Hi, we've got a new customer: a parts supplier to firms that build large model helicopters and light unmanned ones. They want a high-voltage brushless servo in the standard size for the tail rotor, about 2,000 a year. The builders put it straight into their own frames, so it has to drop into a 41 × 20.5 mm opening and take four M2.5 screws on 49 × 10 mm. Keep it within 62 mm long and 50 mm high overall, and under 100 g with its lead. Their horns have the 25-tooth spline, 5.9 mm across, with an M3 screw. The receiver has 0.64 mm square pins at 2.54 mm pitch, supply in the middle. It gives 6.0 to 8.4 V and stands 3 A lasting, 8 A for a second.

At 8.4 V they need 1.26 N m at the peak, which is 84 N on a 15 mm horn, and 0.41 N m lasting, with no more than 5.5 W of heat in the motor while it drives that. Unloaded it should turn 60° in 0.035 s or less, with at least 80° of travel each way. The tail hunts if the output is loose, so no more than 0.5° of play. It lives outdoors up to 35 °C, with vibration, dust and splashes, and sometimes hovers in still air.

We're a small precision machining shop, so plan around that. Two limits to watch: our machines can't finish a hardened bore under 3 mm, and we can't hob anything as fine as that horn spline.

---

I measure heights from the bottom face and x from the middle of the case, with the lead at the negative end.

**Torque and speed from one motor**

The opening leaves room for a motor about 17 mm across. A bought inner-rotor motor, 17.4 × 18 mm, runs at 34,500 rpm on 8.4 V and gives 18 mN m at 7.7 A. The receiver allows 8 A for a second, so I limit the current to 6.28 A, and to 2.5 A after one second. At 6.28 A the motor gives 14.7 mN m.

If the gears, pins and seal pass on 81%, 1.26 N m needs a ratio of about 106. The speed target caps it at 120, since 34,500 × 6 / 120 is 1,725°/s. I take 106, which gives 1.26 N m and 1,952°/s, or 60° in 0.031 s. A ratio of 96 would need 6.9 A, which 8.4 V drives only while the winding is below about 50 °C, and at the lasting torque it would make 6.6 W in a warm winding. The torque has no reserve, and the 81% is still an estimate.

Three stages would have less friction. But a module 0.5 output wheel that fits the width has 32 teeth, and against 12 it gives only 2.67. The other two stages would then need 6.3 each, which is 76 teeth against 12. At module 0.3 that wheel is about 23 mm across, in a 20 mm case. So there are four stages: 12:48 and 13:47 at module 0.3, 12:33 at 0.4 and 12:32 at 0.5. The first three have 9 mm centres and the last has 11 mm. A second 12:48 would make the ratio 117, and its 0.034 s would leave almost nothing for friction.

**Folding the train over the motor**

The output stands at x = -10 and the motor at x = 10. Gears 1 and 3 share a pin at x = 1. Gear 2 needs an axis 9 mm from that pin, and the free place is directly above the motor pinion. A tower in the gear deck bridges the pinion and carries the second pin. It is cut open on one side so that the first wheel can reach the pinion.

The centre pin is 2.01 mm across. At peak it takes 168 N from the output mesh and 80 N from the third wheel. Held only in the deck, it would see 168 × 6.25 + 80 × 9.45 = 1,800 N mm at most, or about 2,300 MPa, which is about all that hardened steel can bear. A brass bush in the top case holds each pin's upper end, which brings the stress to about 600 MPa at peak, a quarter of that, and 200 MPa at the lasting torque, a third of a 60 HRC pin's fatigue limit.

The last two meshes decide the tooth steel. The output mesh carries 157 N over 3.7 mm of shared face: 157 / (3.7 × 0.5) × 3 for tooth form is about 250 MPa. The third stage comes to about 300 MPa. Tooth fatigue and flank pressure have still to be worked out before release. The compound gears' pinions and the output gear are case-hardened 16MnCr5, and the wheels are hardened 42CrMo4. The motor pinion carries only 8 N and stays unhardened 42CrMo4. Each compound pinion's own teeth, turned down, press into a toothed hole in its wheel, so the torque doesn't depend on friction. The pinions are shifted outward by 0.4 module, because 12 teeth at 20° would otherwise be undercut.

Our machines can't finish the pinions' 2.02 mm bores once hard. They are honed at the assembly bench after pressing, held by the teeth. The output gear's stop-pin hole and horn thread must be finished before hardening. Its spline needs no hob: the 25 right-angled flutes can be cut one by one with a pointed tool that runs out into the neck below.

**Carrying the horn load**

The horn pulls at height 43.8, above both bearings. Plain bushes would add play and friction, so I use two 6 × 10 × 2.5 ball bearings, 8.6 mm apart. The lower one can't sit in the deck at the first wheel's level: its outer ring would reach x = -5, and the wheel reaches -6.4. Lower down it would take the position sensor's room. It goes inside the output wheel instead, on a hollow post that clears the first wheel by 0.2 mm.

The upper bearing sees 84 × 15.85 / 8.6 = 155 N from the horn and 56 N from the gear, about 210 N. The lower sees up to 183 N. The static rating is 218 N. The shaft is weakest at its 5.2 mm neck, with about 51 MPa in torsion and 33 MPa in bending, or 94 MPa combined. Even doubled for the notch, that is a third of this steel's yield point of about 600 MPa.

A potentiometer under the deck reads the output through the post. A magnet and sensor wouldn't wear, but they would have to be kept clear of the motor's field 20 mm away. The potentiometer's split shaft springs into a slot in the output gear, so it reads without play. It covers 220°, and the hard stops are 190° apart. A pin in the output wheel meets the ends of a curved slot in the top case at 95° each way; the controller stops at 90°.

**Heat and the case**

Driving 0.41 N m takes 0.41 / 0.2008 = 2.04 A, which makes 4.5 W in a cold winding of 1.09 ohm and 5.4 W at 70 °C. A plastic case would trap that, and steel would take the servo past 100 g. The case is 6061-T6 in three pieces, anodised. The motor sits in a 17.45 mm bore with thermal compound in the gap, and seven grooves add about a tenth to the outer surface.

At 2,000 a year I mill all three pieces. Castings would need tools, and the seats would still have to be machined. The deck is one with the middle case, so its pin seats, bearing post and locating lip are cut in one set-up. A separate deck would add a joint's error between it and the top case, which holds the other ends of the pins and the output.

O-rings seal both case joints, the shaft and the two top screws. The joint rings are 0.6 mm cord in 0.43 mm of height, a 28% squeeze. Rubber grommets with brass eyelets take up vibration at the ears.

**Wiring, assembly and service**

The main board lies under the motor, whose three phase pins solder straight into it. The five Hall leads and three potentiometer wires have small keyed plugs, with loops long enough to connect outside the case. The lead leaves through a boot moulded onto its jacket and clamped in the end wall.

Pins, motor and potentiometer go into the middle case first, then gears 1 and 2, the output and gear 3 from above, all greased. The upper bearing, shaft seal and top case follow, with two M1.6 screws. The boards and lead enter from below, and four M2 × 28 screws clamp the middle case between the cover and the top case. To reach the gears, all six case screws come out. To replace the motor, its phases must be unsoldered.

**Check against the brief**

The heat sink called for below isn't in the model yet.

- Frame and size: met without the heat sink that lasting torque calls for. The sink must keep within the 62 × 50 mm, and the customer must confirm that the frames have room for it beside the case. The body is 40 × 20 mm, 40.1 with its end label; the whole is 56.5 mm long over grommets and straight boot, and 43.8 mm high. The soft boot has to bend as the servo goes through the opening.
- Mass: met on paper, without the sink. The pieces come to 80 g and the 200 mm lead to about 4 g, so 84 g in all. The first one gets weighed, with its sink, which may use up all the 16 g that is left of the 100 g.
- Peak torque: 1.26 N m by calculation, with no reserve, and only while the winding is below about 77 °C. Above that its resistance passes 8.4 / 6.28 = 1.34 ohm, and 8.4 V no longer drives 6.28 A through it at stall. The controller also cuts the current back from 70 °C at the motor, which holding alone passes in still air without the sink, so there the peak is missed until the sink keeps the motor below 70 °C and the winding below 77 °C. A higher limit isn't the way to more torque: 6.9 A would put 210 × 6.9 / 6.28 = 231 N on the upper bearing. The lead and bridges also take some of the 8.4 V, and the 81% is an estimate, so the torque is to be measured on a warm motor and the limit set by it.
- 84 N on a 15 mm horn: met, at 210 N against 218 N, only if the rod pulls no higher than the shaft's end. At peak torque a shorter horn, or a rod that pulls a millimetre above the shaft's end, would overload the upper bearing, so the customer must say where their rods pull; either case needs a stronger bearing.
- Lasting torque: missed in still air. A plain 40 × 20 × 37.5 mm box has 6,100 mm² of surface, so at 10 W/m²K, 5.4 W would heat it by 89 K. In still air the controller cuts the current back from 70 °C at the motor. Holding 0.41 N m takes only 1.35 A, since friction helps, and makes about 2.4 W once the winding is warm. That is a rise of 2.4 / (10 × 0.0061) = 39 K, or 74 °C on a 35 °C day, where the current limit still allows it. A tail that goes slack, or can't be moved back against its load, lets the helicopter spin, so the limit never falls below 2.1 A, just over the 2.04 A that driving takes. That 3% rests on the estimated 81%, so the floor must be set again from the measured current. Such a floor leaves the motor without a cut-off, so to carry the heat the case must get a finned aluminium sink before release, clamped on once it's in the frame and within the 16 g left, and mustn't fly without it: 5.4 W at a 35 K rise takes 5.4 / (10 × 35) = 0.015 m², two and a half times the case's surface, and the limit on motor heat calls for more. Its fins and clamp have still to be worked out. That lands right on 70 °C with an estimated 10 W/m²K, so it's to be tested in still air at 35 °C.
- Motor heat: 4.5 W with a cold winding. At 70 °C copper has about a fifth more resistance, which makes 4.5 × 1.2 = 5.4 W, so it's met up to there and no further. A winding at 75 °C, or 80% through the train instead of 81%, takes it past 5.5 W, and the winding runs hotter than the case around it. So it's missed in still air on a 35 °C day: without the sink the case would reach 35 + 89 = 124 °C, where the winding makes at least 4.5 × 1.4 = 6.3 W. With 0.015 m² the case still comes to 70 °C, only 3 K below the winding temperature that makes 5.5 W, so the sink needs more area than that. How much more depends on the heat, which is to be measured warm.
- Travel: met, at 90° each way against 80°.
- Speed: 0.031 s per 60° at the bare motor's full speed, which leaves 0.004 s for friction. A 60° move from rest also needs time to run up, so that is to be worked out from the rotor's inertia and tested against the 0.035 s.
- Play: missed on part of a lot. The meshes give 0.29°, and pin play brings it to about 0.5°, which I expect to range from 0.4 to 0.65°. To keep every servo within 0.5°, gears must be matched at the backlash test.
- Supply: met, with limits of 6.28 A and 2.5 A against 8 A and 3 A.
- Horn, screws and plug: met, with 25 teeth 5.9 mm across and an M3 thread, 2.6 mm eyelets on 49 × 10 mm, and sockets at 2.54 mm with the supply in the middle.
- Dust, splashes and vibration: to be tested, along with the wear of the potentiometer.

design.py (build123d, millimetres) builds the pieces and their assembly, and ends with product, the parts list, where each made piece names the folder of its shop programs. Its other words: bodies: what moves as one, the first standing still; joins: how the copies of a body hold; joints: a tree, each at 0 in the pose drawn; stops: copies that meet at the end of a range; couples: gears, screws, belts and cables; cables: drawn only; order: each copy with the way it comes from, and how far; show: about six seconds of the product at work; yearly: how many are made in a year; spec: the ratings, loads, sizes and flows of such a product; drives: what moves each axis; tools: tool points with their payload; tolerances: datums, sizes and fits that matter, by piece. Part 1 of 2:

FILE: design.py
"""Standard-size high-voltage brushless tail servo: machined aluminium case, four spur stages, 25-tooth output."""

import math
from collections import namedtuple

from build123d import *


# Case, outside
LENGTH, WIDTH = 40, 20
CORNER = 0.8  # chamfer of the upright corners
COVER_H, MIDDLE_H = 2, 23
SEAM_Z = COVER_H + MIDDLE_H
GROOVES, GROOVE_W, GROOVE_PITCH, GROOVE_DEPTH = 7, 1.2, 2.35, 0.4
GROOVE_H = 4.7  # lower flank of the lowest groove, above the middle case's foot
EAR_SPAN, EAR_T, EAR_R = 54.5, 2.5, 1.2
MOUNT_X, MOUNT_Y, MOUNT_D, MOUNT_GAP = 49, 10, 4.5, 2.5  # standard-size servo mounting: four open grommet seats
SHOULDER_H, TOP_H = 8, 12.5  # above the seam
NOSE_R = 10.3
STEPS = ((15.4, 13.5), (11.8, 14.5))  # diameter and height of the round steps at the output
SIDE_FACET_X, SIDE_FACET_TURN, SIDE_FACET_SLOPE = -2.5, 10, 45
END_FACET_X, END_FACET_SLOPE = 14.6, 49
BEVEL, FACET_BEVEL, BEVEL_SLOPE = 0.6, 0.3, 30
LEAD_IN = 0.3  # chamfer of bores and spigots

# Shafts
OUTPUT_X = -10
CENTRE_X, MOTOR_X = 1, 10  # centre pin; motor and tower pin
TRAVEL, STOP_AT = 90, 95  # each way: the controller's range, into whose ends it brakes, and the hard stops beyond it

# Case screws
TOP_SCREW_X, TOP_SCREW_Y, TOP_SCREW_L = -3.1, 7.8, 16
TOP_NOTCH_W = 3.3
SCREW_SEAL_CORD, SCREW_SEAL_D, SCREW_SEAL_H = 0.4, 2.55, 0.32  # O-rings under the top screws, whose holes open into the gear room
CASE_SCREW_X, CASE_SCREW_Y, CASE_SCREW_L = 17.8, 7.8, 28
CASE_NOTCH_R = 2.1
BOARD_SCREW_Y = 6.1  # from below, in the ribs that take the top screws
Screw = namedtuple("Screw", "d pitch clear head_d head_h")
M16 = Screw(1.6, 0.35, 1.8, 3, 1.6)
M2 = Screw(2, 0.4, 2.2, 3.8, 1.2)  # low head
M3 = Screw(3, 0.5, 3.4, 5.5, 3)
PAN_D, PAN_H, PAN_L = 3.2, 1.3, 4  # M1.6 pan heads on motor, potentiometer and main board
CASE_TAP, TOP_TAP, BOARD_TAP, TAP_RUN_OUT = 5, 4.4, 4, 1.2  # thread depths, and the drilling beyond them
CASE_NOTCH_H = 1.3

# Case, inside: every register is an oval about the output and the motor
SEAT_R, SEAT_PLAY, COVER_PLAY = 8.75, 0.015, 0.03  # the play a side of the middle case's lip and of the cover's
LIP_H, LIP_GAP, LIP_SLOT_W = 2.2, 0.2, 2.2  # the lip stays clear of its register's floor, so that the seam itself closes; its slots pass the top screws
SEAL_R, SEAL_H, SEAL_CORD = 9.55, 0.43, 0.6  # rebates of the two case seals, which they squeeze by 28%
BAY_R, BAY_FILLET = 8.5, 3.2  # electronics bay, open to the motor's bore
SCREW_BOSS_R, POCKET_R = 1.6, 1.6
COVER_FLOOR, COVER_LIP_H, COVER_ROOM_R = 0.8, 1.2, 8
COVER_TOP = COVER_H + COVER_LIP_H
GEAR_ROOM_R, GEAR_ROOM_H = 8.2, 6.8
WHEEL_ROOM_R, WHEEL_ROOM_H = 8.6, 8.1  # over the output wheel
ROOF_R, ROOF_TAIL_R, ROOF_H = 7.1, 5.1, 10.4  # over gear 3 and the hub of gear 2
STOP_R, STOP_SLOT_W = 5.5, 2.3  # the slot's roof also keeps the stop pin in its seat
SHAFT_SEAL_CORD, SHAFT_SEAL_D, SHAFT_SEAL_H, SHAFT_HOLE_D = 0.8, 7.3, 1.1, 6.3
SHAFT_SEAL_SLOPE = 30  # the cone that leads the ring into its pocket
BUSH_D, BUSH_SEAT, BUSH_L, BUSH_BORE, BUSH_EDGE = 4, 1.5, 1.7, 2.03, 0.2
PRESS, LIGHT_PRESS = 0.02, 0.01  # interference of press fits in steel and in aluminium
REGISTER_BAND, SEAT_POSITION = 0.01, 0.025  # each way on the faces of the lip and its register; the zone in which their ends and the seats of pins and bushes lie

# Gear deck, milled in one with the middle case; heights above its underside
DECK_SUNK, DECK_T, TRAY_R = 2.9, 1.5, 7.7
DECK_Z, DECK_H = SEAM_Z - DECK_SUNK, MIDDLE_H - DECK_SUNK
THRUST_D, THRUST_H, DECK_RIB_W = 4.6, 2.5, 3.4  # the boss under gear 1, and as high a rib for the potentiometer's screws
TOWER_D, TOWER_H, TOWER_CUT_R = 7.2, 8.1, 7.55  # bridges the motor pinion
CHAMBER_D, CHAMBER_H, PILOT_H = 4.8, 4.9, 1.2  # the pinion's room in the tower, and the motor's pilot
POST_D, POST_SHOULDER_H = 6.8, 4.6  # carries the lower bearing

# Bearings and pins
Bearing = namedtuple("Bearing", "bore d w")
BEARING = Bearing(6, 10, 2.5)  # two open MR106, static rating 218 N: 210 and 180 N at the current limit, a third of that at the rated torque
RING_GRIP, RING_PLAY = 0.005, 0.01  # the ring that turns is tight, and the other slides into place
JOURNAL_D, UPPER_SEAT = BEARING.bore + RING_GRIP, BEARING.d + RING_PLAY
POST_SEAT, LOWER_SEAT = BEARING.bore - RING_PLAY, BEARING.d - RING_GRIP
POST_H = POST_SHOULDER_H + BEARING.w - 0.1
PIN_SEAT, CENTRE_PIN_L, TOWER_PIN_L, STOP_PIN_L = 2, 14, 9, 5
PIN_D, STOP_PIN_D = PIN_SEAT + LIGHT_PRESS, PIN_SEAT + PRESS
CENTRE_PIN_H, TOWER_PIN_H = 0.5, 5.5  # the shoulders that the gear pins are pressed down to; their tops stay 0.3 under the case's roof
PIN_VENT, PIN_EDGE = 1.5, 0.15
PIN_BAND, PIN_SHORT = 0.002, 0.2  # the pins as bought: their diameter each way, and their length, which may only fall short
STOP_PIN_IN = 2.5
PIN_DRILL, REAM_RUN_OUT = 1.85, 0.55  # the drilling beyond the stop pin's reamed seat
WASHER_BORE, WASHER_D, WASHER_T = 2.2, 5, 0.3  # a thrust washer under each compound gear

# Gears. Their teeth are thinned by the backlash, least in the last stage; with the play on the pins the output rocks by about 0.5 degrees
Gear = namedtuple("Gear", "module teeth shift backlash")
PRESSURE_ANGLE, SHIFT = 20, 0.4
MOTOR_PINION, WHEEL_1 = Gear(0.3, 12, SHIFT, 0.02), Gear(0.3, 48, -SHIFT, 0.02)
PINION_1, WHEEL_2 = Gear(0.3, 13, SHIFT, 0.015), Gear(0.3, 47, -SHIFT, 0.015)
PINION_2, WHEEL_3 = Gear(0.4, 12, SHIFT, 0.015), Gear(0.4, 33, -SHIFT, 0.015)
PINION_3, OUTPUT_WHEEL = Gear(0.5, 12, SHIFT, 0.01), Gear(0.5, 32, -SHIFT, 0.01)
GEAR_BORE = 2.02  # quench and press close it by about 0.007; a wire hone at the assembly bench brings it back to size within 0.005, true to the teeth
GEAR_EDGE, GEAR_FLOAT = 0.1, 0.1  # GEAR_FLOAT: the end play over each of the two gears on the centre pin
MOTOR_PINION_Z, MOTOR_PINION_L = 24.6, 2.1
WHEEL_1_W, PINION_1_L = 1.4, 3.7
WHEEL_2_W, PINION_2_L = 1.5, 4.5
HUB_2_D, HUB_2_H, RECESS_2_D, RECESS_2_H = 9.6, 5.8, 7.7, 3.7
WHEEL_3_W, PINION_3_L = 2, 6.1
GEAR_1_Z = DECK_Z + THRUST_H + WASHER_T
GEAR_2_Z = DECK_Z + TOWER_H + WASHER_T - RECESS_2_H
GEAR_3_Z = GEAR_1_Z + PINION_1_L + GEAR_FLOAT + WASHER_T

# Output gear, heights above its hub's face
OUTPUT_Z = DECK_Z + POST_SHOULDER_H
OUTPUT_HUB_D, OUTPUT_HUB_H, OUTPUT_WHEEL_W = 11.6, 2.2, 3.8
RELIEF_D, RELIEF_H = 8.2, 2.8  # clears the lower bearing's inner ring
END_FLOAT = 0.1  # between the upper bearing and its seat's shoulder, so that the case never preloads the balls
COLLAR_D, COLLAR_H = 6.9, SEAM_Z + ROOF_H - OUTPUT_Z - END_FLOAT
OUTPUT_FILLET = 0.6
OUTPUT_L, SPLINE_L = 17.1, 4.3
SPLINE_TEETH, SPLINE_D, SPLINE_ROOT_D = 25, 5.9, 5.25  # 25T servo horn spline
NECK_D, NECK_L, JOURNAL_EDGE = 5.2, 0.5, 0.2  # run-out under the spline
HORN_TAP = 6  # M3 horn screw
HORN_SINK_D = 3.6
SOCKET_L, SOCKET_W, SOCKET_H, SOCKET_EDGE = 4.4, 2, 5, 0.2  # squeezes the potentiometer's split flats, so that it reads without play

# Motor and potentiometer
MOTOR_D, MOTOR_L, MOTOR_BORE = 17.4, 18, 17.45
MOTOR_NOSE_D, MOTOR_NOSE_H, MOTOR_SHAFT_D, MOTOR_SHAFT_L = 5, 0.7, 2, 4.6
KNURL_D, KNURL_Z, KNURL_L = 2.04, 2.6, 1.8  # straight knurl that bites into the pinion
MOTOR_SCREW_Y, MOTOR_TAP = 5.8, 3.2
PHASE_PITCH, PHASE_X, PHASE_PIN_D, PHASE_PIN_L = 4.4, -2.2, 0.8, 2.6  # three solder pins in the rear cap
POT_W, POT_H, POT_FLANGE_T, POT_EAR_W, POT_SCREW_Y = 9, 4.5, 1, 3.4, 6.2
POT_BUSH_D, POT_BUSH_H, POT_SHAFT_D, POT_SHAFT_L = 4, 1.2, 3, 9.3
POT_FLATS, POT_FLATS_L, POT_PADS_W, POT_PADS_L = 1.9, 2.4, 2.06, 1.2  # only the pads at the prongs' tips bear in the socket
POT_SLIT_W, POT_SLIT_L = 1.2, 7.5  # each prong presses with 7 N, at 230 MPa
POT_TAG_Y, POT_TAG_PITCH, POT_TAG_L = -3.5, 2, 1.5

# Boards
BOARD_T, BOARD_R, BOARD_END_X, BOARD_Z = 0.8, 7.85, -16.8, 2.5  # it lies inside the cover's lip
PHASE_HOLE_D, LEAD_HOLE_D, HEADER_HOLE_D = 1.1, 1, 0.65
LEAD_PAD_X, LEAD_PAD_PITCH = -14.2, 2.2
HEADER_X, HEADER_PINS, HEADER_PITCH = -3, 5, 1.27
HEADER_PIN, HEADER_W, HEADER_H, HEADER_BEND_H = 0.4, 2, 1.5, 2.6
HALL_W, HALL_H, HALL_T, HALL_ROW = 9, 12, 0.8, 1.6  # HALL_ROW: the header's holes from the lower edge
SH_PITCH, SH_T, SH_H, SH_WALL, SH_DEPTH, SH_PROUD, SH_GRIP = 1, 2.9, 4.25, 0.5, 3, 2, 0.04  # JST SH sockets and plugs, with their friction lock
POT_WAYS, HALL_WAYS, POT_SOCKET_Y, HALL_MOUTH = 3, 5, -5.2, 0.9  # HALL_MOUTH: that socket's mouth under the board's upper edge
FILM_T, SHEET_T, SHEET_R = 0.1, 0.2, 7.7  # labels; insulating sheet

# Lead, boots and plug
LEAD_D, LEAD_Z = 3.2, 4.4
LEAD_CURL = ((-37.5, 2, 8), (-39.5, 8.5, 16), (-33, 17, 20), (-16, 33, 13), (1, 44.5, 5.5), (18, 42, 2),
             (30, 28, 2), (33, 6.5, 2), (28, -10.5, 2), (20, -22.5, 2.5))
CORE_D, POT_WIRE_D, HALL_WIRE_D = 1.2, 0.6, 0.5  # 22, 30 and 32 AWG
HALL_EXIT_Z, HALL_LOOP_Z = 7, 21.3  # where the Hall leads leave the motor, and the top of their loop
LOOP_R, POT_LOOP_Y, POT_LOOP_Z = 2.1, 5, 16.6  # the inner wires are looped, so that they are plugged in with the board outside the case
BOOT_L, BOOT_W, BOOT_H, BOOT_TIP_D = 8.5, 7, 5, 4.6
NOTCH_W, NOTCH_H, BOOT_SQUEEZE = 5.6, 4.4, 0.25  # case and cover squeeze the boot's neck by this on every side
BOOT_FLANGE_W, BOOT_FLANGE_H, JACKET_IN = 8, 1, 3  # the boot is moulded onto the jacket, which runs through the wall to the flange's inner face
PLUG_L, PLUG_W, PLUG_T, PLUG_PITCH = 14, 7.9, 2.6, 2.54  # JR servo plug for 0.64 square pins
PLUG_BOOT_L, PLUG_BOOT_W, PLUG_BOOT_T, PLUG_IN = 19, 9.5, 4.6, 3
PLUG_GROOVE_W, PLUG_GROOVE = 1, 0.3  # the boot is moulded onto the jacket and into this groove round the plug's tail
FAN_L = 6  # the cores spread to the plug's pitch
PLUG_AT, PLUG_HEADING, PLUG_RISE, PLUG_ROLL = (11.5, -26, 7), 177, 40, 30

# Grommets and labels
GROMMET_L, GROMMET_W, GROMMET_T, GROMMET_R, GROMMET_BORE = 7, 8.6, 1.7, 1, 2.8
GROMMET_WEB_W, GROMMET_WEB_L = 2.2, 3.2  # joins the flanges through the ear's slot
EYELET_D, EYELET_BORE = 3, 2.6  # clears an M2.5 screw
EYELET_L, EYELET_RIM_D, EYELET_RIM_T = 5, 5, 0.3
LABEL_L, LABEL_W, LABEL_R, LABEL_X = 14, 11, 0.7, 5.9
END_LABEL_L, END_LABEL_W, END_LABEL_Z = 14, 5.5, 3.8  # seal across the cover's joint

UP = (Align.CENTER, Align.CENTER, Align.MIN)
DOWN = (Align.CENTER, Align.CENTER, Align.MAX)
MOUNTS = [(sx * MOUNT_X / 2, sy * MOUNT_Y / 2) for sx in (-1, 1) for sy in (-1, 1)]
CASE_SCREWS = [(sx * CASE_SCREW_X, sy * CASE_SCREW_Y) for sx in (-1, 1) for sy in (-1, 1)]
TOP_SCREWS = [(TOP_SCREW_X, s * TOP_SCREW_Y) for s in (-1, 1)]
BOARD_SCREWS = [(TOP_SCREW_X, s * BOARD_SCREW_Y) for s in (-1, 1)]
MOTOR_SCREWS = [(MOTOR_X, s * MOTOR_SCREW_Y) for s in (-1, 1)]
POT_SCREWS = [(OUTPUT_X, s * POT_SCREW_Y) for s in (-1, 1)]
PIN_PLACES = [(CENTRE_X, 0), (MOTOR_X, 0)]
PHASE_PINS = [(MOTOR_X + PHASE_X, k * PHASE_PITCH) for k in (-1, 0, 1)]
LEAD_PADS = [(LEAD_PAD_X, k * LEAD_PAD_PITCH) for k in (-1, 0, 1)]
HEADER_YS = [(k - (HEADER_PINS - 1) / 2) * HEADER_PITCH for k in range(HEADER_PINS)]
BOARD_SEAT_H = BOARD_Z + BOARD_T - COVER_H
MOUTH_H = LIP_H + LIP_GAP
BOARD_TOP = BOARD_Z + BOARD_T
HALL_X, HALL_Z = HEADER_X - HEADER_W / 2, BOARD_TOP + HEADER_BEND_H - HALL_ROW + HALL_H / 2
HALL_SOCKET_Z = HALL_Z + HALL_H / 2 - HALL_MOUTH - SH_H
PLUG_TAIL = Pos(PLUG_AT) * Rot(Z=PLUG_HEADING) * Rot(Y=-PLUG_RISE) * Rot(X=PLUG_ROLL)


def tan(angle):
    return math.tan(math.radians(angle))


def polar(r, angle):
    return r * math.cos(math.radians(angle)), r * math.sin(math.radians(angle))


def level(z):
    return Plane.XY.offset(z)


def rims(part, z, radius):
    """The round edges of that radius at height z."""
    return part.edges().filter_by(GeomType.CIRCLE).filter_by(lambda e: abs(e.radius - radius) < 1e-4 and abs(e.center().Z - z) < 1e-4)


def corners(sketch):
    """The vertices of a sketch at which its outline turns left."""
    face, found = sketch.faces()[0], []
    for vertex in sketch.vertices():
        around = [Vector(vertex) + Vector(*polar(0.02, a)) for a in range(5, 360, 20)]
        if sum(map(face.is_inside, around)) < 8:
            found.append(vertex)
    return found


# Outlines


def case_outline(inset=0):
    with BuildSketch() as outline:
        Rectangle(LENGTH - 2 * inset, WIDTH - 2 * inset)
        chamfer(outline.vertices(), CORNER - inset * (2 - math.sqrt(2)))
    return outline.sketch


def oval(radius):
    with BuildSketch() as outline:
        SlotCenterToCenter(MOTOR_X - OUTPUT_X, 2 * radius)
    return outline.sketch


def ear_outline():
    with BuildSketch() as outline:
        RectangleRounded(EAR_SPAN, WIDTH, EAR_R)
    return outline.sketch


def screw_notches(width):
    """Slots from the top screws out through the sides."""
    with BuildSketch() as notches:
        with Locations(*[(x, y + math.copysign(width, y)) for x, y in TOP_SCREWS]):
            SlotCenterToCenter(2 * width, width, rotation=90)
    return notches.sketch


def corner_notches():
    with BuildSketch() as notches:
        with Locations(*[(x + math.copysign(CASE_NOTCH_R, x), y + math.copysign(CASE_NOTCH_R, y)) for x, y in CASE_SCREWS]):
            RectangleRounded(4 * CASE_NOTCH_R, 4 * CASE_NOTCH_R, CASE_NOTCH_R - 0.1)
    return notches.sketch


def gear_room():
    with BuildSketch() as room:
        add(oval(GEAR_ROOM_R))
        with Locations(*TOP_SCREWS):
            Circle(SCREW_BOSS_R, mode=Mode.SUBTRACT)
        fillet(corners(room), POCKET_R)
    return room.sketch


def roof_room():
    with BuildSketch() as room:
        with Locations((CENTRE_X, 0)):
            Circle(ROOF_R)
        SlotCenterPoint(((CENTRE_X + MOTOR_X) / 2, 0), (MOTOR_X, 0), 2 * ROOF_TAIL_R)
    return room.sketch


def stop_sweep():
    """Half the angle between the centres of the stop slot's ends."""
    return STOP_AT - math.degrees((STOP_SLOT_W - STOP_PIN_D) / 2 / STOP_R)


def stop_slot():
    with BuildSketch() as slot:
        SlotArc(CenterArc((OUTPUT_X, 0), STOP_R, 180 - stop_sweep(), 2 * stop_sweep(), mode=Mode.PRIVATE), STOP_SLOT_W)
    return slot.sketch


def bay_outline():
    """The bay, with a rib on each side for the top screws and the board's."""
    with BuildSketch() as bay:
        add(oval(BAY_R - BAY_FILLET))
        with Locations(*BOARD_SCREWS):
            Circle(SCREW_BOSS_R + BAY_FILLET, mode=Mode.SUBTRACT)
        offset(amount=BAY_FILLET)
    return bay.sketch


def deck_tray():
    """The two rooms in the deck, either side of the rib that carries the post and the potentiometer's screws."""
    with BuildSketch() as tray:
        add(oval(TRAY_R))
        with Locations((OUTPUT_X, 0)):
            Rectangle(DECK_RIB_W, WIDTH, mode=Mode.SUBTRACT)
            Circle(POST_D / 2, mode=Mode.SUBTRACT)
        fillet([v for v in tray.vertices() if abs(v.Y) > POST_D and abs(v.X - OUTPUT_X) < DECK_RIB_W], POCKET_R)
    return tray.sketch


def board_outline():
    with BuildSketch() as outline:
        add(oval(BOARD_R))
        with Locations((BOARD_END_X, 0)):
            Rectangle(LENGTH, WIDTH, align=(Align.MAX, Align.CENTER), mode=Mode.SUBTRACT)
    return outline.sketch


# Teeth


def tip_r(gear):
    return gear.module * (gear.teeth / 2 + 1 + gear.shift)


def root_r(gear):
    return tip_r(gear) - 2.25 * gear.module


def stub_r(pinion):
    """A pinion's teeth are turned down to this where they key into its wheel."""
    return tip_r(pinion) - pinion.module


def key_r(gear):
    """Where the round root ends and the flank begins."""
    return root_r(gear) + 0.45 * gear.module


def base_r(gear):
    return gear.module * gear.teeth / 2 * math.cos(math.radians(PRESSURE_ANGLE))


def half_tooth(gear, r):
    """Half the angle that an involute tooth covers at radius r."""
    involute = lambda a: math.tan(a) - a
    thickness = gear.module * (math.pi / 2 + 2 * gear.shift * tan(PRESSURE_ANGLE)) - gear.backlash
    pressure = math.acos(min(1, base_r(gear) / r))
    return math.degrees(thickness / (gear.module * gear.teeth) + involute(math.radians(PRESSURE_ANGLE)) - involute(pressure))


def toothed(gear):
    """The outline of a gear with round roots, and a tooth on +x."""
    foot, pitch = max(key_r(gear), base_r(gear)), 360 / gear.teeth
    flank = [(r, half_tooth(gear, r)) for r in (foot, (foot + tip_r(gear)) / 2, tip_r(gear))]
    at_foot, at_tip = flank[0][1], flank[-1][1]
    with BuildLine(mode=Mode.PRIVATE) as tooth:
        for side in (-1, 1):
            ThreePointArc(*[polar(r, side * half) for r, half in flank])
        CenterArc((0, 0), tip_r(gear), -at_tip, 2 * at_tip)
        ThreePointArc(polar(foot, at_foot), polar(root_r(gear), pitch / 2), polar(foot, pitch - at_foot))
    with BuildSketch() as outline:
        make_face([edge.rotate(Axis.Z, k * pitch) for k in range(gear.teeth) for edge in tooth.edges()])
    return outline.sketch


def key_points(pinion):
    """The toothed hole that a pinion's stub teeth are pressed into; its own teeth reach down into their roots."""
    pitch, floor, outer = 360 / pinion.teeth, root_r(pinion) + 2 * PRESS, stub_r(pinion) - PRESS / 2
    flank = [(r, half_tooth(pinion, r) - math.degrees(PRESS / 2 / r)) for r in (key_r(pinion), (key_r(pinion) + outer) / 2, outer)]
    flank.insert(0, (floor, (flank[0][1] + pitch / 2) / 2))
    tooth = [*[(r, -half) for r, half in flank], (outer, 0), *flank[::-1]]
    return [polar(r, k * pitch + turn) for k in range(pinion.teeth) for r, turn in tooth]


def flute_angle():
    """Half the angle that a right-angled flute of the spline covers at its rim."""
    return math.degrees(math.acos(SPLINE_ROOT_D / SPLINE_D / math.sqrt(2))) - 45


def spline_points():
    """The horn spline: V-shaped flutes between narrow lands."""
    steps = ((SPLINE_D, -flute_angle()), (SPLINE_ROOT_D, 0), (SPLINE_D, flute_angle()))
    return [polar(d / 2, (k + 0.5) * 360 / SPLINE_TEETH + turn) for k in range(SPLINE_TEETH) for d, turn in steps]


def meshed(angle, gear, mate, toward):
    """The angle at which mate, lying in the direction toward, meshes with a gear that stands at angle."""
    return toward + 180 + 180 / mate.teeth - (angle - toward) * gear.teeth / mate.teeth


# Case


def slope_plane(at, heading, slope):
    """A plane through at that falls by slope toward heading."""
    out = polar(math.sin(math.radians(slope)), heading)
    return Plane(origin=at, z_dir=(*out, math.cos(math.radians(slope))))


def facet_edges(inset=0):
    """A point on the top edge of each facet, the way that it faces, and its slope."""
    edges = [((END_FACET_X - inset, 0), 0, END_FACET_SLOPE)]
    for side in (-1, 1):
        heading = side * (90 - SIDE_FACET_TURN)
        dx, dy = polar(inset, heading)
        edges.append(((SIDE_FACET_X - dx, side * WIDTH / 2 - dy), heading, SIDE_FACET_SLOPE))
    return edges


def make_top_case():
    with BuildPart() as case:
        with BuildSketch(level(SHOULDER_H)):
            with Locations((OUTPUT_X, 0)):
                Circle(NOSE_R)
                Rectangle(LENGTH, WIDTH, align=(Align.MIN, Align.CENTER))
            Rectangle(LENGTH, WIDTH, mode=Mode.INTERSECT)
        extrude(amount=TOP_H - SHOULDER_H)
        for at, heading, slope in facet_edges():
            split(bisect_by=slope_plane((*at, TOP_H), heading, slope), keep=Keep.BOTTOM)
        walls = [((0, WIDTH / 2 - BEVEL), 90), ((0, BEVEL - WIDTH / 2), -90), ((BEVEL - LENGTH / 2, 0), 180)]
        for at, heading, *_ in walls + facet_edges(FACET_BEVEL):
            split(bisect_by=slope_plane((*at, TOP_H), heading, BEVEL_SLOPE), keep=Keep.BOTTOM)
        with BuildSketch(Plane.YZ.offset(OUTPUT_X)):
            Polygon((NOSE_R - BEVEL, TOP_H), (NOSE_R + BEVEL, TOP_H - 2 * BEVEL * tan(BEVEL_SLOPE)), (NOSE_R + BEVEL, TOP_H), align=None)
        revolve(axis=Axis((OUTPUT_X, 0, 0), (0, 0, 1)), revolution_arc=180, mode=Mode.SUBTRACT)
        for d, h in STEPS:
            with BuildSketch(Plane.YZ.offset(OUTPUT_X)):
                Polygon((0, TOP_H), (d / 2, TOP_H), (d / 2, h - BEVEL * tan(BEVEL_SLOPE)), (d / 2 - BEVEL, h), (0, h), align=None)
            revolve(axis=Axis((OUTPUT_X, 0, 0), (0, 0, 1)))
        # body and ears
        extrude(case_outline(), SHOULDER_H)
        with BuildSketch():
            add(ear_outline())
            with Locations(*MOUNTS):
                Circle(MOUNT_D / 2, mode=Mode.SUBTRACT)
            with Locations(*[(x + math.copysign(MOUNT_D / 2, x), y) for x, y in MOUNTS]):
                Rectangle(MOUNT_D, MOUNT_GAP, mode=Mode.SUBTRACT)
        extrude(amount=EAR_T)
        # top screws
        with BuildSketch(level(TOP_H - M16.head_h)):
            add(screw_notches(TOP_NOTCH_W))
        extrude(amount=M16.head_h, mode=Mode.SUBTRACT)
        with Locations(*TOP_SCREWS):
            Cylinder(M16.clear / 2, TOP_H, align=UP, mode=Mode.SUBTRACT)
        with Locations(*[(*at, TOP_H - M16.head_h) for at in TOP_SCREWS]):
            Cylinder(SCREW_SEAL_D / 2, SCREW_SEAL_H, align=DOWN, mode=Mode.SUBTRACT)
        # seal rebate, register for the middle case's lip, gear rooms and stop slot
        for outline, depth in ((oval(SEAL_R), SEAL_H), (oval(SEAT_R), MOUTH_H), (gear_room(), GEAR_ROOM_H), (roof_room(), ROOF_H), (stop_slot(), ROOF_H)):
            extrude(outline, depth, dir=(0, 0, 1), mode=Mode.SUBTRACT)
        # output bore: wheel room, bearing seat, seal pocket
        seat_h, cone = ROOF_H + BEARING.w, LEAD_IN * tan(SHAFT_SEAL_SLOPE)
        with BuildSketch(Plane.YZ.offset(OUTPUT_X)):
            Polygon((0, 0), (WHEEL_ROOM_R, 0), (WHEEL_ROOM_R, WHEEL_ROOM_H), (UPPER_SEAT / 2 + LEAD_IN, WHEEL_ROOM_H), (UPPER_SEAT / 2, WHEEL_ROOM_H + LEAD_IN),
                    (UPPER_SEAT / 2, seat_h), (SHAFT_SEAL_D / 2 + cone, seat_h), (SHAFT_SEAL_D / 2, seat_h + LEAD_IN), (SHAFT_SEAL_D / 2, seat_h + SHAFT_SEAL_H),
                    (SHAFT_HOLE_D / 2, seat_h + SHAFT_SEAL_H), (SHAFT_HOLE_D / 2, STEPS[-1][1]), (0, STEPS[-1][1]), align=None)
        revolve(axis=Axis((OUTPUT_X, 0, 0), (0, 0, 1)), mode=Mode.SUBTRACT)
        # bush seats and case screw threads
        with Locations(*[(*at, ROOF_H) for at in PIN_PLACES]):
            Cylinder(BUSH_D / 2, BUSH_SEAT, align=UP, mode=Mode.SUBTRACT)
        with Locations(*CASE_SCREWS):
            Cylinder(M2.d / 2, CASE_TAP, align=UP, mode=Mode.SUBTRACT)
            Cylinder((M2.d - M2.pitch) / 2, CASE_TAP + TAP_RUN_OUT, align=UP, mode=Mode.SUBTRACT)
    return case.part


def make_middle_case():
    floor, lip_top, tower_top = DECK_H + DECK_T, MIDDLE_H + LIP_H, DECK_H + TOWER_H
    with BuildPart() as case:
        extrude(case_outline(), MIDDLE_H)
        with BuildSketch(*[level(GROOVE_H + k * GROOVE_PITCH) for k in range(GROOVES)]):
            Rectangle(LENGTH + 1, WIDTH + 1)
            add(case_outline(GROOVE_DEPTH), mode=Mode.SUBTRACT)
        extrude(amount=GROOVE_W, mode=Mode.SUBTRACT)
        # lip that locates the top case, and the tray inside it
        extrude(oval(SEAT_R - SEAT_PLAY), lip_top)
        chamfer(case.edges().group_by(Axis.Z)[-1], LEAD_IN)
        for outline, h in ((oval(TRAY_R), THRUST_H), (deck_tray(), DECK_T)):
            with BuildSketch(level(DECK_H + h)):
                add(outline)
            extrude(amount=TOWER_H, mode=Mode.SUBTRACT)
        with BuildSketch(level(MIDDLE_H)):
            add(screw_notches(LIP_SLOT_W))
        extrude(amount=LIP_H, mode=Mode.SUBTRACT)
        # tower over the motor pinion, cut open toward gear 1, and that gear's boss
        with Locations((MOTOR_X, 0, floor)):
            Cylinder(TOWER_D / 2, tower_top - floor, align=UP)
        with Locations((CENTRE_X, 0, floor)):
            Cylinder(TOWER_CUT_R, TOWER_H, align=UP, mode=Mode.SUBTRACT)
            Cylinder(THRUST_D / 2, THRUST_H - DECK_T, align=UP)
        # post for the lower bearing, reamed through for the potentiometer's pilot
        with Locations((OUTPUT_X, 0, DECK_H)):
            Cylinder(POST_D / 2, POST_SHOULDER_H, align=UP)
            Cylinder(POST_SEAT / 2, POST_H, align=UP)
            Cylinder(POT_BUSH_D / 2, POST_H, align=UP, mode=Mode.SUBTRACT)
        chamfer(rims(case, DECK_H + POST_H, POST_SEAT / 2), LEAD_IN)
        # electronics bay, motor bore with its pilot and pinion chamber, and the rebates for cover and seal
        extrude(bay_outline(), DECK_H, dir=(0, 0, 1), mode=Mode.SUBTRACT)
        with Locations((MOTOR_X, 0)):
            for d, h in ((MOTOR_BORE, 0), (MOTOR_NOSE_D, PILOT_H), (CHAMBER_D, CHAMBER_H)):
                Cylinder(d / 2, DECK_H + h, align=UP, mode=Mode.SUBTRACT)
        chamfer(rims(case, DECK_H, MOTOR_NOSE_D / 2) + rims(case, DECK_H, POT_BUSH_D / 2), PIN_EDGE)
        extrude(oval(SEAT_R), BOARD_SEAT_H, mode=Mode.SUBTRACT)
        extrude(oval(SEAL_R), SEAL_H, mode=Mode.SUBTRACT)
        # seats of the gear pins, each with a shoulder and a vent
        for at, shoulder, top in zip(PIN_PLACES, (CENTRE_PIN_H, TOWER_PIN_H), (THRUST_H, TOWER_H)):
            with Locations((*at, DECK_H + top)):
                Cylinder(PIN_SEAT / 2, top - shoulder, align=DOWN, mode=Mode.SUBTRACT)
                Cylinder(PIN_VENT / 2, top, align=DOWN, mode=Mode.SUBTRACT)
            chamfer(rims(case, DECK_H + top, PIN_SEAT / 2), PIN_EDGE)
        # notch for the lead's boot
        with Locations((-LENGTH / 2, 0)):
            Box(NOTCH_W, NOTCH_W, NOTCH_H, align=UP, mode=Mode.SUBTRACT)
        # screw holes
        with Locations(*CASE_SCREWS):
            Cylinder(M2.clear / 2, MIDDLE_H, align=UP, mode=Mode.SUBTRACT)
        for places, d in ((MOTOR_SCREWS, M16.clear), (POT_SCREWS, M16.d)):
            with Locations(*[(*at, DECK_H) for at in places]):
                Cylinder(d / 2, THRUST_H, align=UP, mode=Mode.SUBTRACT)
        with Locations(*[(*at, floor) for at in TOP_SCREWS]):
            Cylinder(M16.clear / 2, MIDDLE_H - floor, align=UP, mode=Mode.SUBTRACT)
        for places, z, depth, way in ((TOP_SCREWS, floor, TOP_TAP, DOWN), (BOARD_SCREWS, BOARD_SEAT_H, BOARD_TAP, UP)):
            with Locations(*[(*at, z) for at in places]):
                Cylinder(M16.d / 2, depth, align=way, mode=Mode.SUBTRACT)
                Cylinder((M16.d - M16.pitch) / 2, depth + TAP_RUN_OUT, align=way, mode=Mode.SUBTRACT)
    return case.part


def make_bottom_cover():
    with BuildPart() as cover:
        extrude(case_outline(), COVER_H)
        extrude(oval(SEAT_R - COVER_PLAY), COVER_TOP)  # locating lip
        chamfer(cover.edges().group_by(Axis.Z)[-1], LEAD_IN / 2)
        with BuildSketch(level(COVER_FLOOR)):
            add(oval(COVER_ROOM_R))
        extrude(amount=COVER_TOP, mode=Mode.SUBTRACT)
        with Locations((-LENGTH / 2, 0, COVER_H + SEAL_H)):
            Box(NOTCH_W, NOTCH_W, COVER_LIP_H, align=UP, mode=Mode.SUBTRACT)  # under the lead's boot the lip is only as high as the seal
        extrude(corner_notches(), CASE_NOTCH_H, mode=Mode.SUBTRACT)
        with Locations(*CASE_SCREWS):
            Cylinder(M2.clear / 2, COVER_H, align=UP, mode=Mode.SUBTRACT)
    return cover.part


def make_pin_bush():
    with BuildPart() as bush:
        Cylinder((BUSH_D + LIGHT_PRESS) / 2, BUSH_L, align=UP)
        Cylinder(BUSH_BORE / 2, BUSH_L, align=UP, mode=Mode.SUBTRACT)
        chamfer(rims(bush, BUSH_L, (BUSH_D + LIGHT_PRESS) / 2), LEAD_IN)
        chamfer(rims(bush, 0, BUSH_BORE / 2), BUSH_EDGE)
    return bush.part


# Gear train


def make_motor_pinion():
    with BuildPart() as pinion:
        extrude(toothed(MOTOR_PINION), MOTOR_PINION_L, dir=(0, 0, 1))
        Cylinder(MOTOR_SHAFT_D / 2, MOTOR_PINION_L, align=UP, mode=Mode.SUBTRACT)
    return pinion.part


def pinion_stub(gear, stub):
    """Half section of a pinion's stub teeth, which begin at z = 0."""
    return [(stub_r(gear) - GEAR_EDGE, 0), (stub_r(gear), GEAR_EDGE), (stub_r(gear), stub)]


def keyed_pinion(gear, length, stub):
    with BuildPart() as pinion:
        extrude(toothed(gear), length, dir=(0, 0, 1))
        with BuildSketch(Plane.XZ):
            Polygon((GEAR_BORE / 2, 0), *pinion_stub(gear, stub), (tip_r(gear) + 1, stub), (tip_r(gear) + 1, length), (GEAR_BORE / 2, length), align=None)
        revolve(axis=Axis.Z, mode=Mode.INTERSECT)
    return pinion.part


def key_mouth(pinion):
    """The cone, under z = 0, that leads a pinion's stub teeth into their hole."""
    r = root_r(pinion) + LEAD_IN
    with BuildPart() as mouth:
        Cone(r - 2 * LEAD_IN, r, 2 * LEAD_IN, align=DOWN)
    return mouth.part


def keyed_wheel(gear, width, pinion):
    with BuildPart() as wheel:
        with BuildSketch():
            add(toothed(gear))
            Polygon(*key_points(pinion), align=None, mode=Mode.SUBTRACT)
        extrude(amount=width)
        with Locations((0, 0, width)):
            add(key_mouth(pinion), mode=Mode.SUBTRACT)
    return wheel.part


def make_pinion_1():
    return keyed_pinion(PINION_1, PINION_1_L, WHEEL_1_W)


def make_pinion_2():
    return keyed_pinion(PINION_2, PINION_2_L, HUB_2_H - RECESS_2_H)


def make_pinion_3():
    return keyed_pinion(PINION_3, PINION_3_L, WHEEL_3_W)


def make_wheel_1():
    return keyed_wheel(WHEEL_1, WHEEL_1_W, PINION_1)


def make_wheel_2():
    with BuildPart() as wheel:
        extrude(toothed(WHEEL_2), WHEEL_2_W, dir=(0, 0, 1))
        Cylinder(HUB_2_D / 2, HUB_2_H, align=UP)
        Cylinder(RECESS_2_D / 2, RECESS_2_H, align=UP, mode=Mode.SUBTRACT)  # goes over the deck's tower
        with BuildSketch():
            Polygon(*key_points(PINION_2), align=None)
        extrude(amount=HUB_2_H, mode=Mode.SUBTRACT)
        with Locations((0, 0, HUB_2_H)):
            add(key_mouth(PINION_2), mode=Mode.SUBTRACT)
    return wheel.part


def make_wheel_3():
    return keyed_wheel(WHEEL_3, WHEEL_3_W, PINION_3)


def make_output_gear():
    wheel_top, spline_foot = OUTPUT_HUB_H + OUTPUT_WHEEL_W, OUTPUT_L - SPLINE_L
    with BuildPart() as gear:
        with BuildSketch(level(spline_foot)):
            Polygon(*spline_points(), align=None)
        extrude(amount=SPLINE_L)
        with BuildSketch(Plane.XZ):
            Polygon((SPLINE_D / 2 - LEAD_IN, OUTPUT_L), (SPLINE_D / 2 + LEAD_IN, OUTPUT_L - 2 * LEAD_IN), (SPLINE_D / 2 + LEAD_IN, OUTPUT_L), align=None)
        revolve(axis=Axis.Z, mode=Mode.SUBTRACT)
        # journal, collar, wheel and hub
        Cylinder(NECK_D / 2, spline_foot, align=UP)
        Cylinder(JOURNAL_D / 2, spline_foot - NECK_L, align=UP)
        chamfer(rims(gear, spline_foot - NECK_L, JOURNAL_D / 2), JOURNAL_EDGE)
        Cylinder(COLLAR_D / 2, COLLAR_H, align=UP)
        with BuildSketch(level(OUTPUT_HUB_H)):
            add(toothed(OUTPUT_WHEEL))
        extrude(amount=OUTPUT_WHEEL_W)
        Cylinder(OUTPUT_HUB_D / 2, OUTPUT_HUB_H, align=UP)
        fillet(rims(gear, OUTPUT_HUB_H, OUTPUT_HUB_D / 2) + rims(gear, wheel_top, COLLAR_D / 2), OUTPUT_FILLET)
        # bearing seat, sensor socket and stop pin hole
        Cylinder(LOWER_SEAT / 2, BEARING.w, align=UP, mode=Mode.SUBTRACT)
        Cylinder(RELIEF_D / 2, RELIEF_H, align=UP, mode=Mode.SUBTRACT)
        chamfer(rims(gear, 0, LOWER_SEAT / 2), LEAD_IN)
        with BuildSketch():
            SlotOverall(SOCKET_L, SOCKET_W)
        extrude(amount=SOCKET_H, mode=Mode.SUBTRACT)
        chamfer([e for e in gear.edges() if abs(e.center().Z - RELIEF_H) < 1e-4 and e.length < RELIEF_D], SOCKET_EDGE)
        with Locations((-STOP_R, 0, wheel_top)):
            Cylinder(PIN_SEAT / 2, STOP_PIN_IN, align=DOWN, mode=Mode.SUBTRACT)
            Cylinder(PIN_DRILL / 2, STOP_PIN_IN + REAM_RUN_OUT, align=DOWN, mode=Mode.SUBTRACT)
        # horn screw thread
        with Locations((0, 0, OUTPUT_L)):
            Cylinder(M3.d / 2, HORN_TAP, align=DOWN, mode=Mode.SUBTRACT)
            Cylinder((M3.d - M3.pitch) / 2, HORN_TAP + TAP_RUN_OUT, align=DOWN, mode=Mode.SUBTRACT)
        chamfer(rims(gear, OUTPUT_L, M3.d / 2), (HORN_SINK_D - M3.d) / 2)
    return gear.part


# Boards and films


def make_main_board():
    with BuildPart() as board:
        with BuildSketch():
            add(board_outline())
            for places, d in ((PHASE_PINS, PHASE_HOLE_D), (LEAD_PADS, LEAD_HOLE_D), (BOARD_SCREWS, M16.clear), ([(HEADER_X, y) for y in HEADER_YS], HEADER_HOLE_D)):
                with Locations(*places):
                    Circle(d / 2, mode=Mode.SUBTRACT)
        extrude(amount=BOARD_T)
    return board.part


def make_hall_board():
    with BuildPart() as board:
        with BuildSketch():
            Rectangle(HALL_W, HALL_H)
            with Locations(*[(x, HALL_ROW - HALL_H / 2) for x in HEADER_YS]):
                Circle(HEADER_HOLE_D / 2, mode=Mode.SUBTRACT)
        extrude(amount=HALL_T)
    return board.part


def make_insulating_sheet():
    with BuildPart() as sheet:
        extrude(oval(SHEET_R), SHEET_T)
    return sheet.part


def label(length, width):
    with BuildPart() as film:
        with BuildSketch():
            RectangleRounded(length, width, LABEL_R)
        extrude(amount=FILM_T)
    return film.part


def make_top_label():
    return label(LABEL_L, LABEL_W)


def make_end_label():
    return label(END_LABEL_L, END_LABEL_W)


# Soft pieces


def make_grommet():
    with BuildPart() as grommet:
        with BuildSketch(level(-EAR_T / 2 - GROMMET_T), level(EAR_T / 2)):
            RectangleRounded(GROMMET_L, GROMMET_W, GROMMET_R)
        extrude(amount=GROMMET_T)
        fillet(grommet.edges().group_by(Axis.Z)[0] + grommet.edges().group_by(Axis.Z)[-1], 0.3)
        Cylinder(MOUNT_D / 2, EAR_T)
        Box(GROMMET_WEB_L, GROMMET_WEB_W, EAR_T, align=(Align.MIN, Align.CENTER, Align.CENTER))
        Hole(GROMMET_BORE / 2)
    return grommet.part


def boot_body(length, width, height):
    """A taper along -x from a flat oval root at x = 0 to a round tip."""
    with BuildPart() as body:
        for x, w, h, r in ((0, width, height, 1.4), (-length, BOOT_TIP_D, BOOT_TIP_D, BOOT_TIP_D / 2 - 0.3)):
            with BuildSketch(Plane.YZ.offset(x)):
                RectangleRounded(w, h, r)
        loft()
    return body.part


def make_lead_boot():
    """Origin: where the lead's axis meets the end wall's outer face."""
    foot, output = COVER_H - BOOT_SQUEEZE - LEAD_Z, LENGTH / 2 + OUTPUT_X
    neck_w, neck_h, over_lip = NOTCH_W + 2 * BOOT_SQUEEZE, NOTCH_H + 2 * BOOT_SQUEEZE, BOARD_TOP - LEAD_Z
    with BuildPart() as boot:
        # neck, stepped for the cover's seal, and the flange that bears inside the wall
        with Locations((0, 0, foot)):
            Box(JACKET_IN, neck_w, neck_h, align=(Align.MIN, Align.CENTER, Align.MIN))
        with BuildSketch(level(over_lip)):
            with Locations((output, 0)):
                Circle(BAY_R)
            Rectangle(2 * JACKET_IN, BOOT_FLANGE_W, mode=Mode.INTERSECT)
        extrude(amount=foot + neck_h + BOOT_FLANGE_H - over_lip)
        with Locations((output, 0, foot)):
            Cylinder(SEAL_R, SEAL_H + BOOT_SQUEEZE / 2, align=UP, mode=Mode.SUBTRACT)
        add(boot_body(BOOT_L, BOOT_W, BOOT_H))
        with BuildSketch(Plane.YZ.offset(-BOOT_L)):
            Circle(LEAD_D / 2)
        extrude(amount=BOOT_L + JACKET_IN, mode=Mode.SUBTRACT)
    return boot.part


def plug_tail():
    """What the plug's boot is moulded onto: the plug with its rear face at x = 0, the spreading cores, and the jacket."""
    with BuildPart() as tail:
        add(plug_shell())
        for x, width in ((0, 2 * PLUG_PITCH + CORE_D), (-FAN_L, LEAD_D - CORE_D / 2)):
            with BuildSketch(Plane.YZ.offset(x)):
                SlotOverall(width, CORE_D)
        loft()
        with BuildSketch(Plane.YZ.offset(-FAN_L)):
            Circle(LEAD_D / 2)
        extrude(amount=-PLUG_BOOT_L)
    return tail.part


def make_plug_boot():
    """Origin: the middle of its mouth; the lead leaves toward -x."""
    with BuildPart() as boot:
        with BuildSketch(Plane.YZ):
            RectangleRounded(PLUG_BOOT_W, PLUG_BOOT_T, 1.4)
        extrude(amount=-PLUG_IN)
        with Locations((-PLUG_IN, 0)):
            add(boot_body(PLUG_BOOT_L - PLUG_IN, PLUG_BOOT_W, PLUG_BOOT_T))
            add(plug_tail(), mode=Mode.SUBTRACT)
    return boot.part


# Bought parts


def make_motor():
    with BuildPart() as motor:
        Cylinder(MOTOR_D / 2, MOTOR_L, align=DOWN)
        chamfer(motor.edges().filter_by(GeomType.CIRCLE), LEAD_IN)
        Cylinder(MOTOR_NOSE_D / 2 - 0.01, MOTOR_NOSE_H, align=UP)
        Hole(MOTOR_SHAFT_D / 2 + 0.04)  # open at the rear, where an anvil backs the shaft while the pinion is pressed on
        with Locations(*[(x - MOTOR_X, y) for x, y in MOTOR_SCREWS]):
            Cylinder(M16.d / 2, MOTOR_TAP, align=DOWN, mode=Mode.SUBTRACT)
        with Locations(*[(x - MOTOR_X, y, -MOTOR_L) for x, y in PHASE_PINS]):
            Cylinder(PHASE_PIN_D / 2, PHASE_PIN_L, align=DOWN)
        chamfer(motor.edges().group_by(Axis.Z)[0], LEAD_IN)
    return motor.part


def make_motor_rotor():
    with BuildPart() as rotor:
        with Locations((0, 0, MOTOR_SHAFT_L)):
            Cylinder(MOTOR_SHAFT_D / 2, MOTOR_SHAFT_L + MOTOR_L, align=DOWN)
        chamfer(rotor.edges().group_by(Axis.Z)[-1], LEAD_IN / 2)
        with Locations((0, 0, KNURL_Z)):
            Cylinder(KNURL_D / 2, KNURL_L, align=UP)
    return rotor.part


def make_potentiometer():
    with BuildPart() as pot:
        with BuildSketch():
            RectangleRounded(POT_W, POT_W, 1)
        extrude(amount=-POT_H)
        with BuildSketch():
            SlotCenterToCenter(2 * POT_SCREW_Y, POT_EAR_W, rotation=90)
            with Locations((0, -POT_SCREW_Y), (0, POT_SCREW_Y)):
                Circle(M16.clear / 2, mode=Mode.SUBTRACT)
        extrude(amount=-POT_FLANGE_T)
        Cylinder(POT_BUSH_D / 2 - 0.02, POT_BUSH_H, align=UP)
        with Locations((0, 0, POT_BUSH_H)):
            Hole(POT_SHAFT_D / 2 + 0.03, POT_H)
        with Locations((0, POT_TAG_Y, -POT_H)):
            with GridLocations(POT_TAG_PITCH, 0, 3, 1):
                Box(1, 0.3, POT_TAG_L, align=DOWN)
    return pot.part


def make_potentiometer_shaft():
    with BuildPart() as shaft:
        with Locations((0, 0, POT_SHAFT_L)):
            Cylinder(POT_SHAFT_D / 2, POT_SHAFT_L + POT_H - POT_BUSH_H - 0.05, align=DOWN)
            with GridLocations(0, POT_PADS_W + 1, 1, 2):
                Box(POT_SHAFT_D, 1, POT_PADS_L, align=DOWN, mode=Mode.SUBTRACT)
            chamfer(shaft.edges().group_by(Axis.Z)[-1], LEAD_IN)
            with Locations((0, 0, -POT_PADS_L)), GridLocations(0, POT_FLATS + 1, 1, 2):
                Box(POT_SHAFT_D, 1, POT_FLATS_L - POT_PADS_L, align=DOWN, mode=Mode.SUBTRACT)
            Box(POT_SHAFT_D, POT_SLIT_W, POT_SLIT_L, align=DOWN, mode=Mode.SUBTRACT)
    return shaft.part


def make_hall_header():
    reach = HEADER_W / 2 + HALL_T + 0.7
    with BuildPart() as header:
        Box(HEADER_W, HEADER_PINS * HEADER_PITCH, HEADER_H, align=UP)
        with Locations(*[(0, y, HEADER_BEND_H + HEADER_PIN / 2) for y in HEADER_YS]):
            Box(HEADER_PIN, HEADER_PIN, HEADER_BEND_H + BOARD_T + 0.9, align=DOWN)
            Box(reach, HEADER_PIN, HEADER_PIN, align=(Align.MAX, Align.CENTER, Align.MAX))
    return header.part


def sh_tongue(ways, grip=0):
    """The section in which a JST SH plug enters its socket: one way round only, by a key on each side."""
    with BuildSketch() as tongue:
        Rectangle((ways + 0.4) * SH_PITCH, SH_T - 2 * SH_WALL + grip)
        Rectangle((ways + 1) * SH_PITCH, SH_T / 2 - SH_WALL, align=(Align.CENTER, Align.MIN))
    return tongue.sketch


def sh_socket(ways):
    with BuildPart() as socket:
        Box((ways + 2) * SH_PITCH, SH_T, SH_H, align=UP)
        with BuildSketch(level(SH_H)):
            add(sh_tongue(ways))
        extrude(amount=-SH_DEPTH, mode=Mode.SUBTRACT)
    return socket.part


def sh_plug(ways):
    """Origin: as its socket's."""
    with BuildPart() as plug:
        with BuildSketch(level(SH_H)):
            add(sh_tongue(ways, SH_GRIP))
        extrude(amount=-SH_DEPTH)
        with Locations((0, 0, SH_H)):
            Box((ways + 2) * SH_PITCH, SH_T - SH_WALL, SH_PROUD, align=UP)
    return plug.part


def make_potentiometer_socket():
    return sh_socket(POT_WAYS)


def make_potentiometer_plug():
    return sh_plug(POT_WAYS)


def make_hall_socket():
    return sh_socket(HALL_WAYS)


def make_hall_plug():
    return sh_plug(HALL_WAYS)


def inner_ring(bearing):
    with BuildPart() as ring:
        Cylinder(bearing.bore / 2 + (bearing.d - bearing.bore) / 7, bearing.w, align=UP)
        Hole(bearing.bore / 2)
    return ring.part

def outer_ring(bearing):
    wall = (bearing.d - bearing.bore) / 7
    with BuildPart() as ring:
        Cylinder(bearing.d / 2, bearing.w, align=UP)
        Hole(bearing.d / 2 - wall)
        with Locations((0, 0, bearing.w / 2)):
            Cylinder(bearing.d / 2 - wall, bearing.w - 0.6)
        Hole(bearing.bore / 2 + wall + 0.04)
    return ring.part


def make_upper_inner_ring():
    return inner_ring(BEARING)


def make_upper_outer_ring():
    return outer_ring(BEARING)


def make_lower_inner_ring():
    return inner_ring(BEARING)


def make_lower_outer_ring():
    return outer_ring(BEARING)


def dowel(d, length):
    with BuildPart() as pin:
        Cylinder(d / 2, length, align=UP)
        chamfer(pin.edges().filter_by(GeomType.CIRCLE), PIN_EDGE)
    return pin.part


def make_centre_pin():
    return dowel(PIN_D, CENTRE_PIN_L)


def make_tower_pin():
    return dowel(PIN_D, TOWER_PIN_L)


def make_stop_pin():
    return dowel(STOP_PIN_D, STOP_PIN_L)


def make_thrust_washer():
    with BuildPart() as washer:
        Cylinder(WASHER_D / 2, WASHER_T, align=UP)
        Hole(WASHER_BORE / 2)
    return washer.part


def socket_screw(size, length):
    with BuildPart() as screw:
        Cylinder(size.head_d / 2, size.head_h, align=UP)
        Cylinder(size.d / 2, length, align=DOWN)
        chamfer(screw.edges().group_by(Axis.Z)[0] + screw.edges().group_by(Axis.Z)[-1], size.pitch / 2)
        with BuildSketch(level(size.head_h)):
            RegularPolygon(0.75, 6, major_radius=False)  # 1.5 key
        extrude(amount=-0.8, mode=Mode.SUBTRACT)
    return screw.part


def make_top_screw():
    return socket_screw(M16, TOP_SCREW_L)


def make_case_screw():
    return socket_screw(M2, CASE_SCREW_L)


def make_pan_screw():
    with BuildPart() as screw:
        Cylinder(PAN_D / 2, PAN_H, align=UP)
        fillet(screw.edges().group_by(Axis.Z)[-1], PAN_H / 2)
        Cylinder(M16.d / 2, PAN_L, align=DOWN)
        with Locations((0, 0, PAN_H)):
            for turn in (0, 90):
                Box(1.6, 0.4, 0.7, rotation=(0, 0, turn), align=DOWN, mode=Mode.SUBTRACT)
    return screw.part


def make_case_seal():
    """An O-ring as it lies round the oval lip."""
    r = SEAT_R + SEAL_CORD / 2
    with BuildPart() as seal:
        with BuildSketch(Plane.YZ.shift_origin((0, r, 0))):
            Circle(SEAL_CORD / 2)
        sweep(path=oval(r).wire())
    return seal.part


def make_shaft_seal():
    with BuildPart() as seal:
        Torus((BEARING.bore + SHAFT_SEAL_CORD) / 2, SHAFT_SEAL_CORD / 2)
    return seal.part


def make_screw_seal():
    with BuildPart() as seal:
        Torus((M16.d + SCREW_SEAL_CORD) / 2, SCREW_SEAL_CORD / 2)
    return seal.part


def make_eyelet():
    with BuildPart() as eyelet:
        Cylinder(EYELET_D / 2, EYELET_L, align=UP)
        Cylinder(EYELET_RIM_D / 2, EYELET_RIM_T, align=DOWN)
        Hole(EYELET_BORE / 2)
    return eyelet.part


def plug_shell():
    with BuildPart() as shell:
        Box(PLUG_L, PLUG_W, PLUG_T, align=(Align.MIN, Align.CENTER, Align.CENTER))
        chamfer(shell.edges().filter_by(Axis.X).group_by(Axis.Z)[0], 0.6)  # keys the plug in the receiver
        with BuildSketch(Plane.YZ.offset(PLUG_IN / 2)):
            Rectangle(PLUG_W, PLUG_T)
            Rectangle(PLUG_W - 2 * PLUG_GROOVE, PLUG_T - 2 * PLUG_GROOVE, mode=Mode.SUBTRACT)
        extrude(amount=PLUG_GROOVE_W / 2, both=True, mode=Mode.SUBTRACT)
    return shell.part


def make_plug():
    """Origin: the middle of its rear face; the sockets open toward +x."""
    with BuildPart() as plug:
        add(plug_shell())
        for y in (-PLUG_PITCH, 0, PLUG_PITCH):
            with Locations((0, y)):
                Box(PLUG_L - 0.8, 1.5, 1.5, align=(Align.MIN, Align.CENTER, Align.CENTER), mode=Mode.SUBTRACT)
                Box(PLUG_L, 1, 1, align=(Align.MIN, Align.CENTER, Align.CENTER), mode=Mode.SUBTRACT)
            with Locations((PLUG_L / 2 + 1, y)):
                Box(2, 1.5, PLUG_T, align=UP, mode=Mode.SUBTRACT)  # latch window
    return plug.part


def make_plug_contact():
    with BuildPart() as contact:
        with BuildSketch(Plane.YZ.offset(1)):
            Rectangle(1.5, 1.5)
            Rectangle(0.64, 0.64, mode=Mode.SUBTRACT)
        extrude(amount=PLUG_L - 1.8)
        with Locations((PLUG_L / 2 + 1, 0, 0.75)):
            Box(1.6, 1.2, 0.4, align=UP)  # latch
    return contact.part


if __name__ == "__main__":
    gear_3_turn = meshed(0, OUTPUT_WHEEL, PINION_3, 0)
    gear_2_turn = meshed(gear_3_turn, WHEEL_3, PINION_2, 0)
    gear_1_turn = meshed(gear_2_turn, WHEEL_2, PINION_1, 180)
    motor_turn = meshed(gear_1_turn, WHEEL_1, MOTOR_PINION, 0)
    gear_3_top = Pos(CENTRE_X, 0, GEAR_3_Z + PINION_3_L) * Rot(Z=gear_3_turn) * Rot(X=180)
    flipped = Rot(X=180)
    plug_rear = PLUG_TAIL * Pos(PLUG_BOOT_L - PLUG_IN, 0, 0)
    case_seal, pan_screw, grommet, eyelet = make_case_seal(), make_pan_screw(), make_grommet(), make_eyelet()
    top_screw, screw_seal, case_screw, bush, contact = make_top_screw(), make_screw_seal(), make_case_screw(), make_pin_bush(), make_plug_contact()
    washer, upper_z = make_thrust_washer(), OUTPUT_Z + COLLAR_H
    pot_socket, hall_socket = Pos(OUTPUT_X, POT_SOCKET_Y, BOARD_TOP), Pos(HALL_X + SH_T / 2, 0, HALL_SOCKET_Z) * Rot(Z=90)

    assembly = Compound(children=[
        Location((0, 0, COVER_H)) * make_middle_case(),  # Middle case-1
        Location((0, 0, SEAM_Z)) * make_top_case(),  # Top case-1
        Location((0, 0, 0)) * make_bottom_cover(),  # Bottom cover-1
        Location((MOTOR_X, 0, DECK_Z)) * make_motor(),  # Motor-1
        Location((MOTOR_X, 0, DECK_Z)) * make_motor_rotor(),  # Motor rotor-1
        Location((MOTOR_X, 0, MOTOR_PINION_Z), motor_turn) * make_motor_pinion(),  # Motor pinion-1
        Location((CENTRE_X, 0, GEAR_1_Z), gear_1_turn) * make_wheel_1(),  # First wheel-1
        Location((CENTRE_X, 0, GEAR_1_Z), gear_1_turn) * make_pinion_1(),  # First pinion-1
        Location((MOTOR_X, 0, GEAR_2_Z), gear_2_turn) * make_wheel_2(),  # Second wheel-1
        Location((MOTOR_X, 0, GEAR_2_Z + RECESS_2_H), gear_2_turn) * make_pinion_2(),  # Second pinion-1
        gear_3_top * make_wheel_3(),  # Third wheel-1
        gear_3_top * make_pinion_3(),  # Third pinion-1
        Location((OUTPUT_X, 0, OUTPUT_Z)) * make_output_gear(),  # Output gear-1
        Location((OUTPUT_X - STOP_R, 0, OUTPUT_Z + OUTPUT_HUB_H + OUTPUT_WHEEL_W - STOP_PIN_IN)) * make_stop_pin(),  # Stop pin-1
        Location((CENTRE_X, 0, DECK_Z + CENTRE_PIN_H)) * make_centre_pin(),  # Centre pin-1
        Location((MOTOR_X, 0, DECK_Z + TOWER_PIN_H)) * make_tower_pin(),  # Tower pin-1
        *[Location((x, 0, z - WASHER_T)) * washer for x, z in ((CENTRE_X, GEAR_1_Z), (MOTOR_X, GEAR_2_Z + RECESS_2_H), (CENTRE_X, GEAR_3_Z))],  # Thrust washer
        *[Location((*at, SEAM_Z + ROOF_H + BUSH_SEAT - BUSH_L)) * bush for at in PIN_PLACES],  # Pin bush
        Location((OUTPUT_X, 0, upper_z)) * make_upper_inner_ring(),  # Upper bearing inner ring-1
        Location((OUTPUT_X, 0, upper_z)) * make_upper_outer_ring(),  # Upper bearing outer ring-1
        Location((OUTPUT_X, 0, OUTPUT_Z)) * make_lower_inner_ring(),  # Lower bearing inner ring-1
        Location((OUTPUT_X, 0, OUTPUT_Z)) * make_lower_outer_ring(),  # Lower bearing outer ring-1
        Location((OUTPUT_X, 0, SEAM_Z + ROOF_H + BEARING.w + SHAFT_SEAL_H / 2)) * make_shaft_seal(),  # Shaft seal-1
        *[Location((0, 0, z + SEAL_H / 2)) * case_seal for z in (SEAM_Z, COVER_H)],  # Case seal
        Location((OUTPUT_X, 0, DECK_Z)) * make_potentiometer(),  # Potentiometer-1
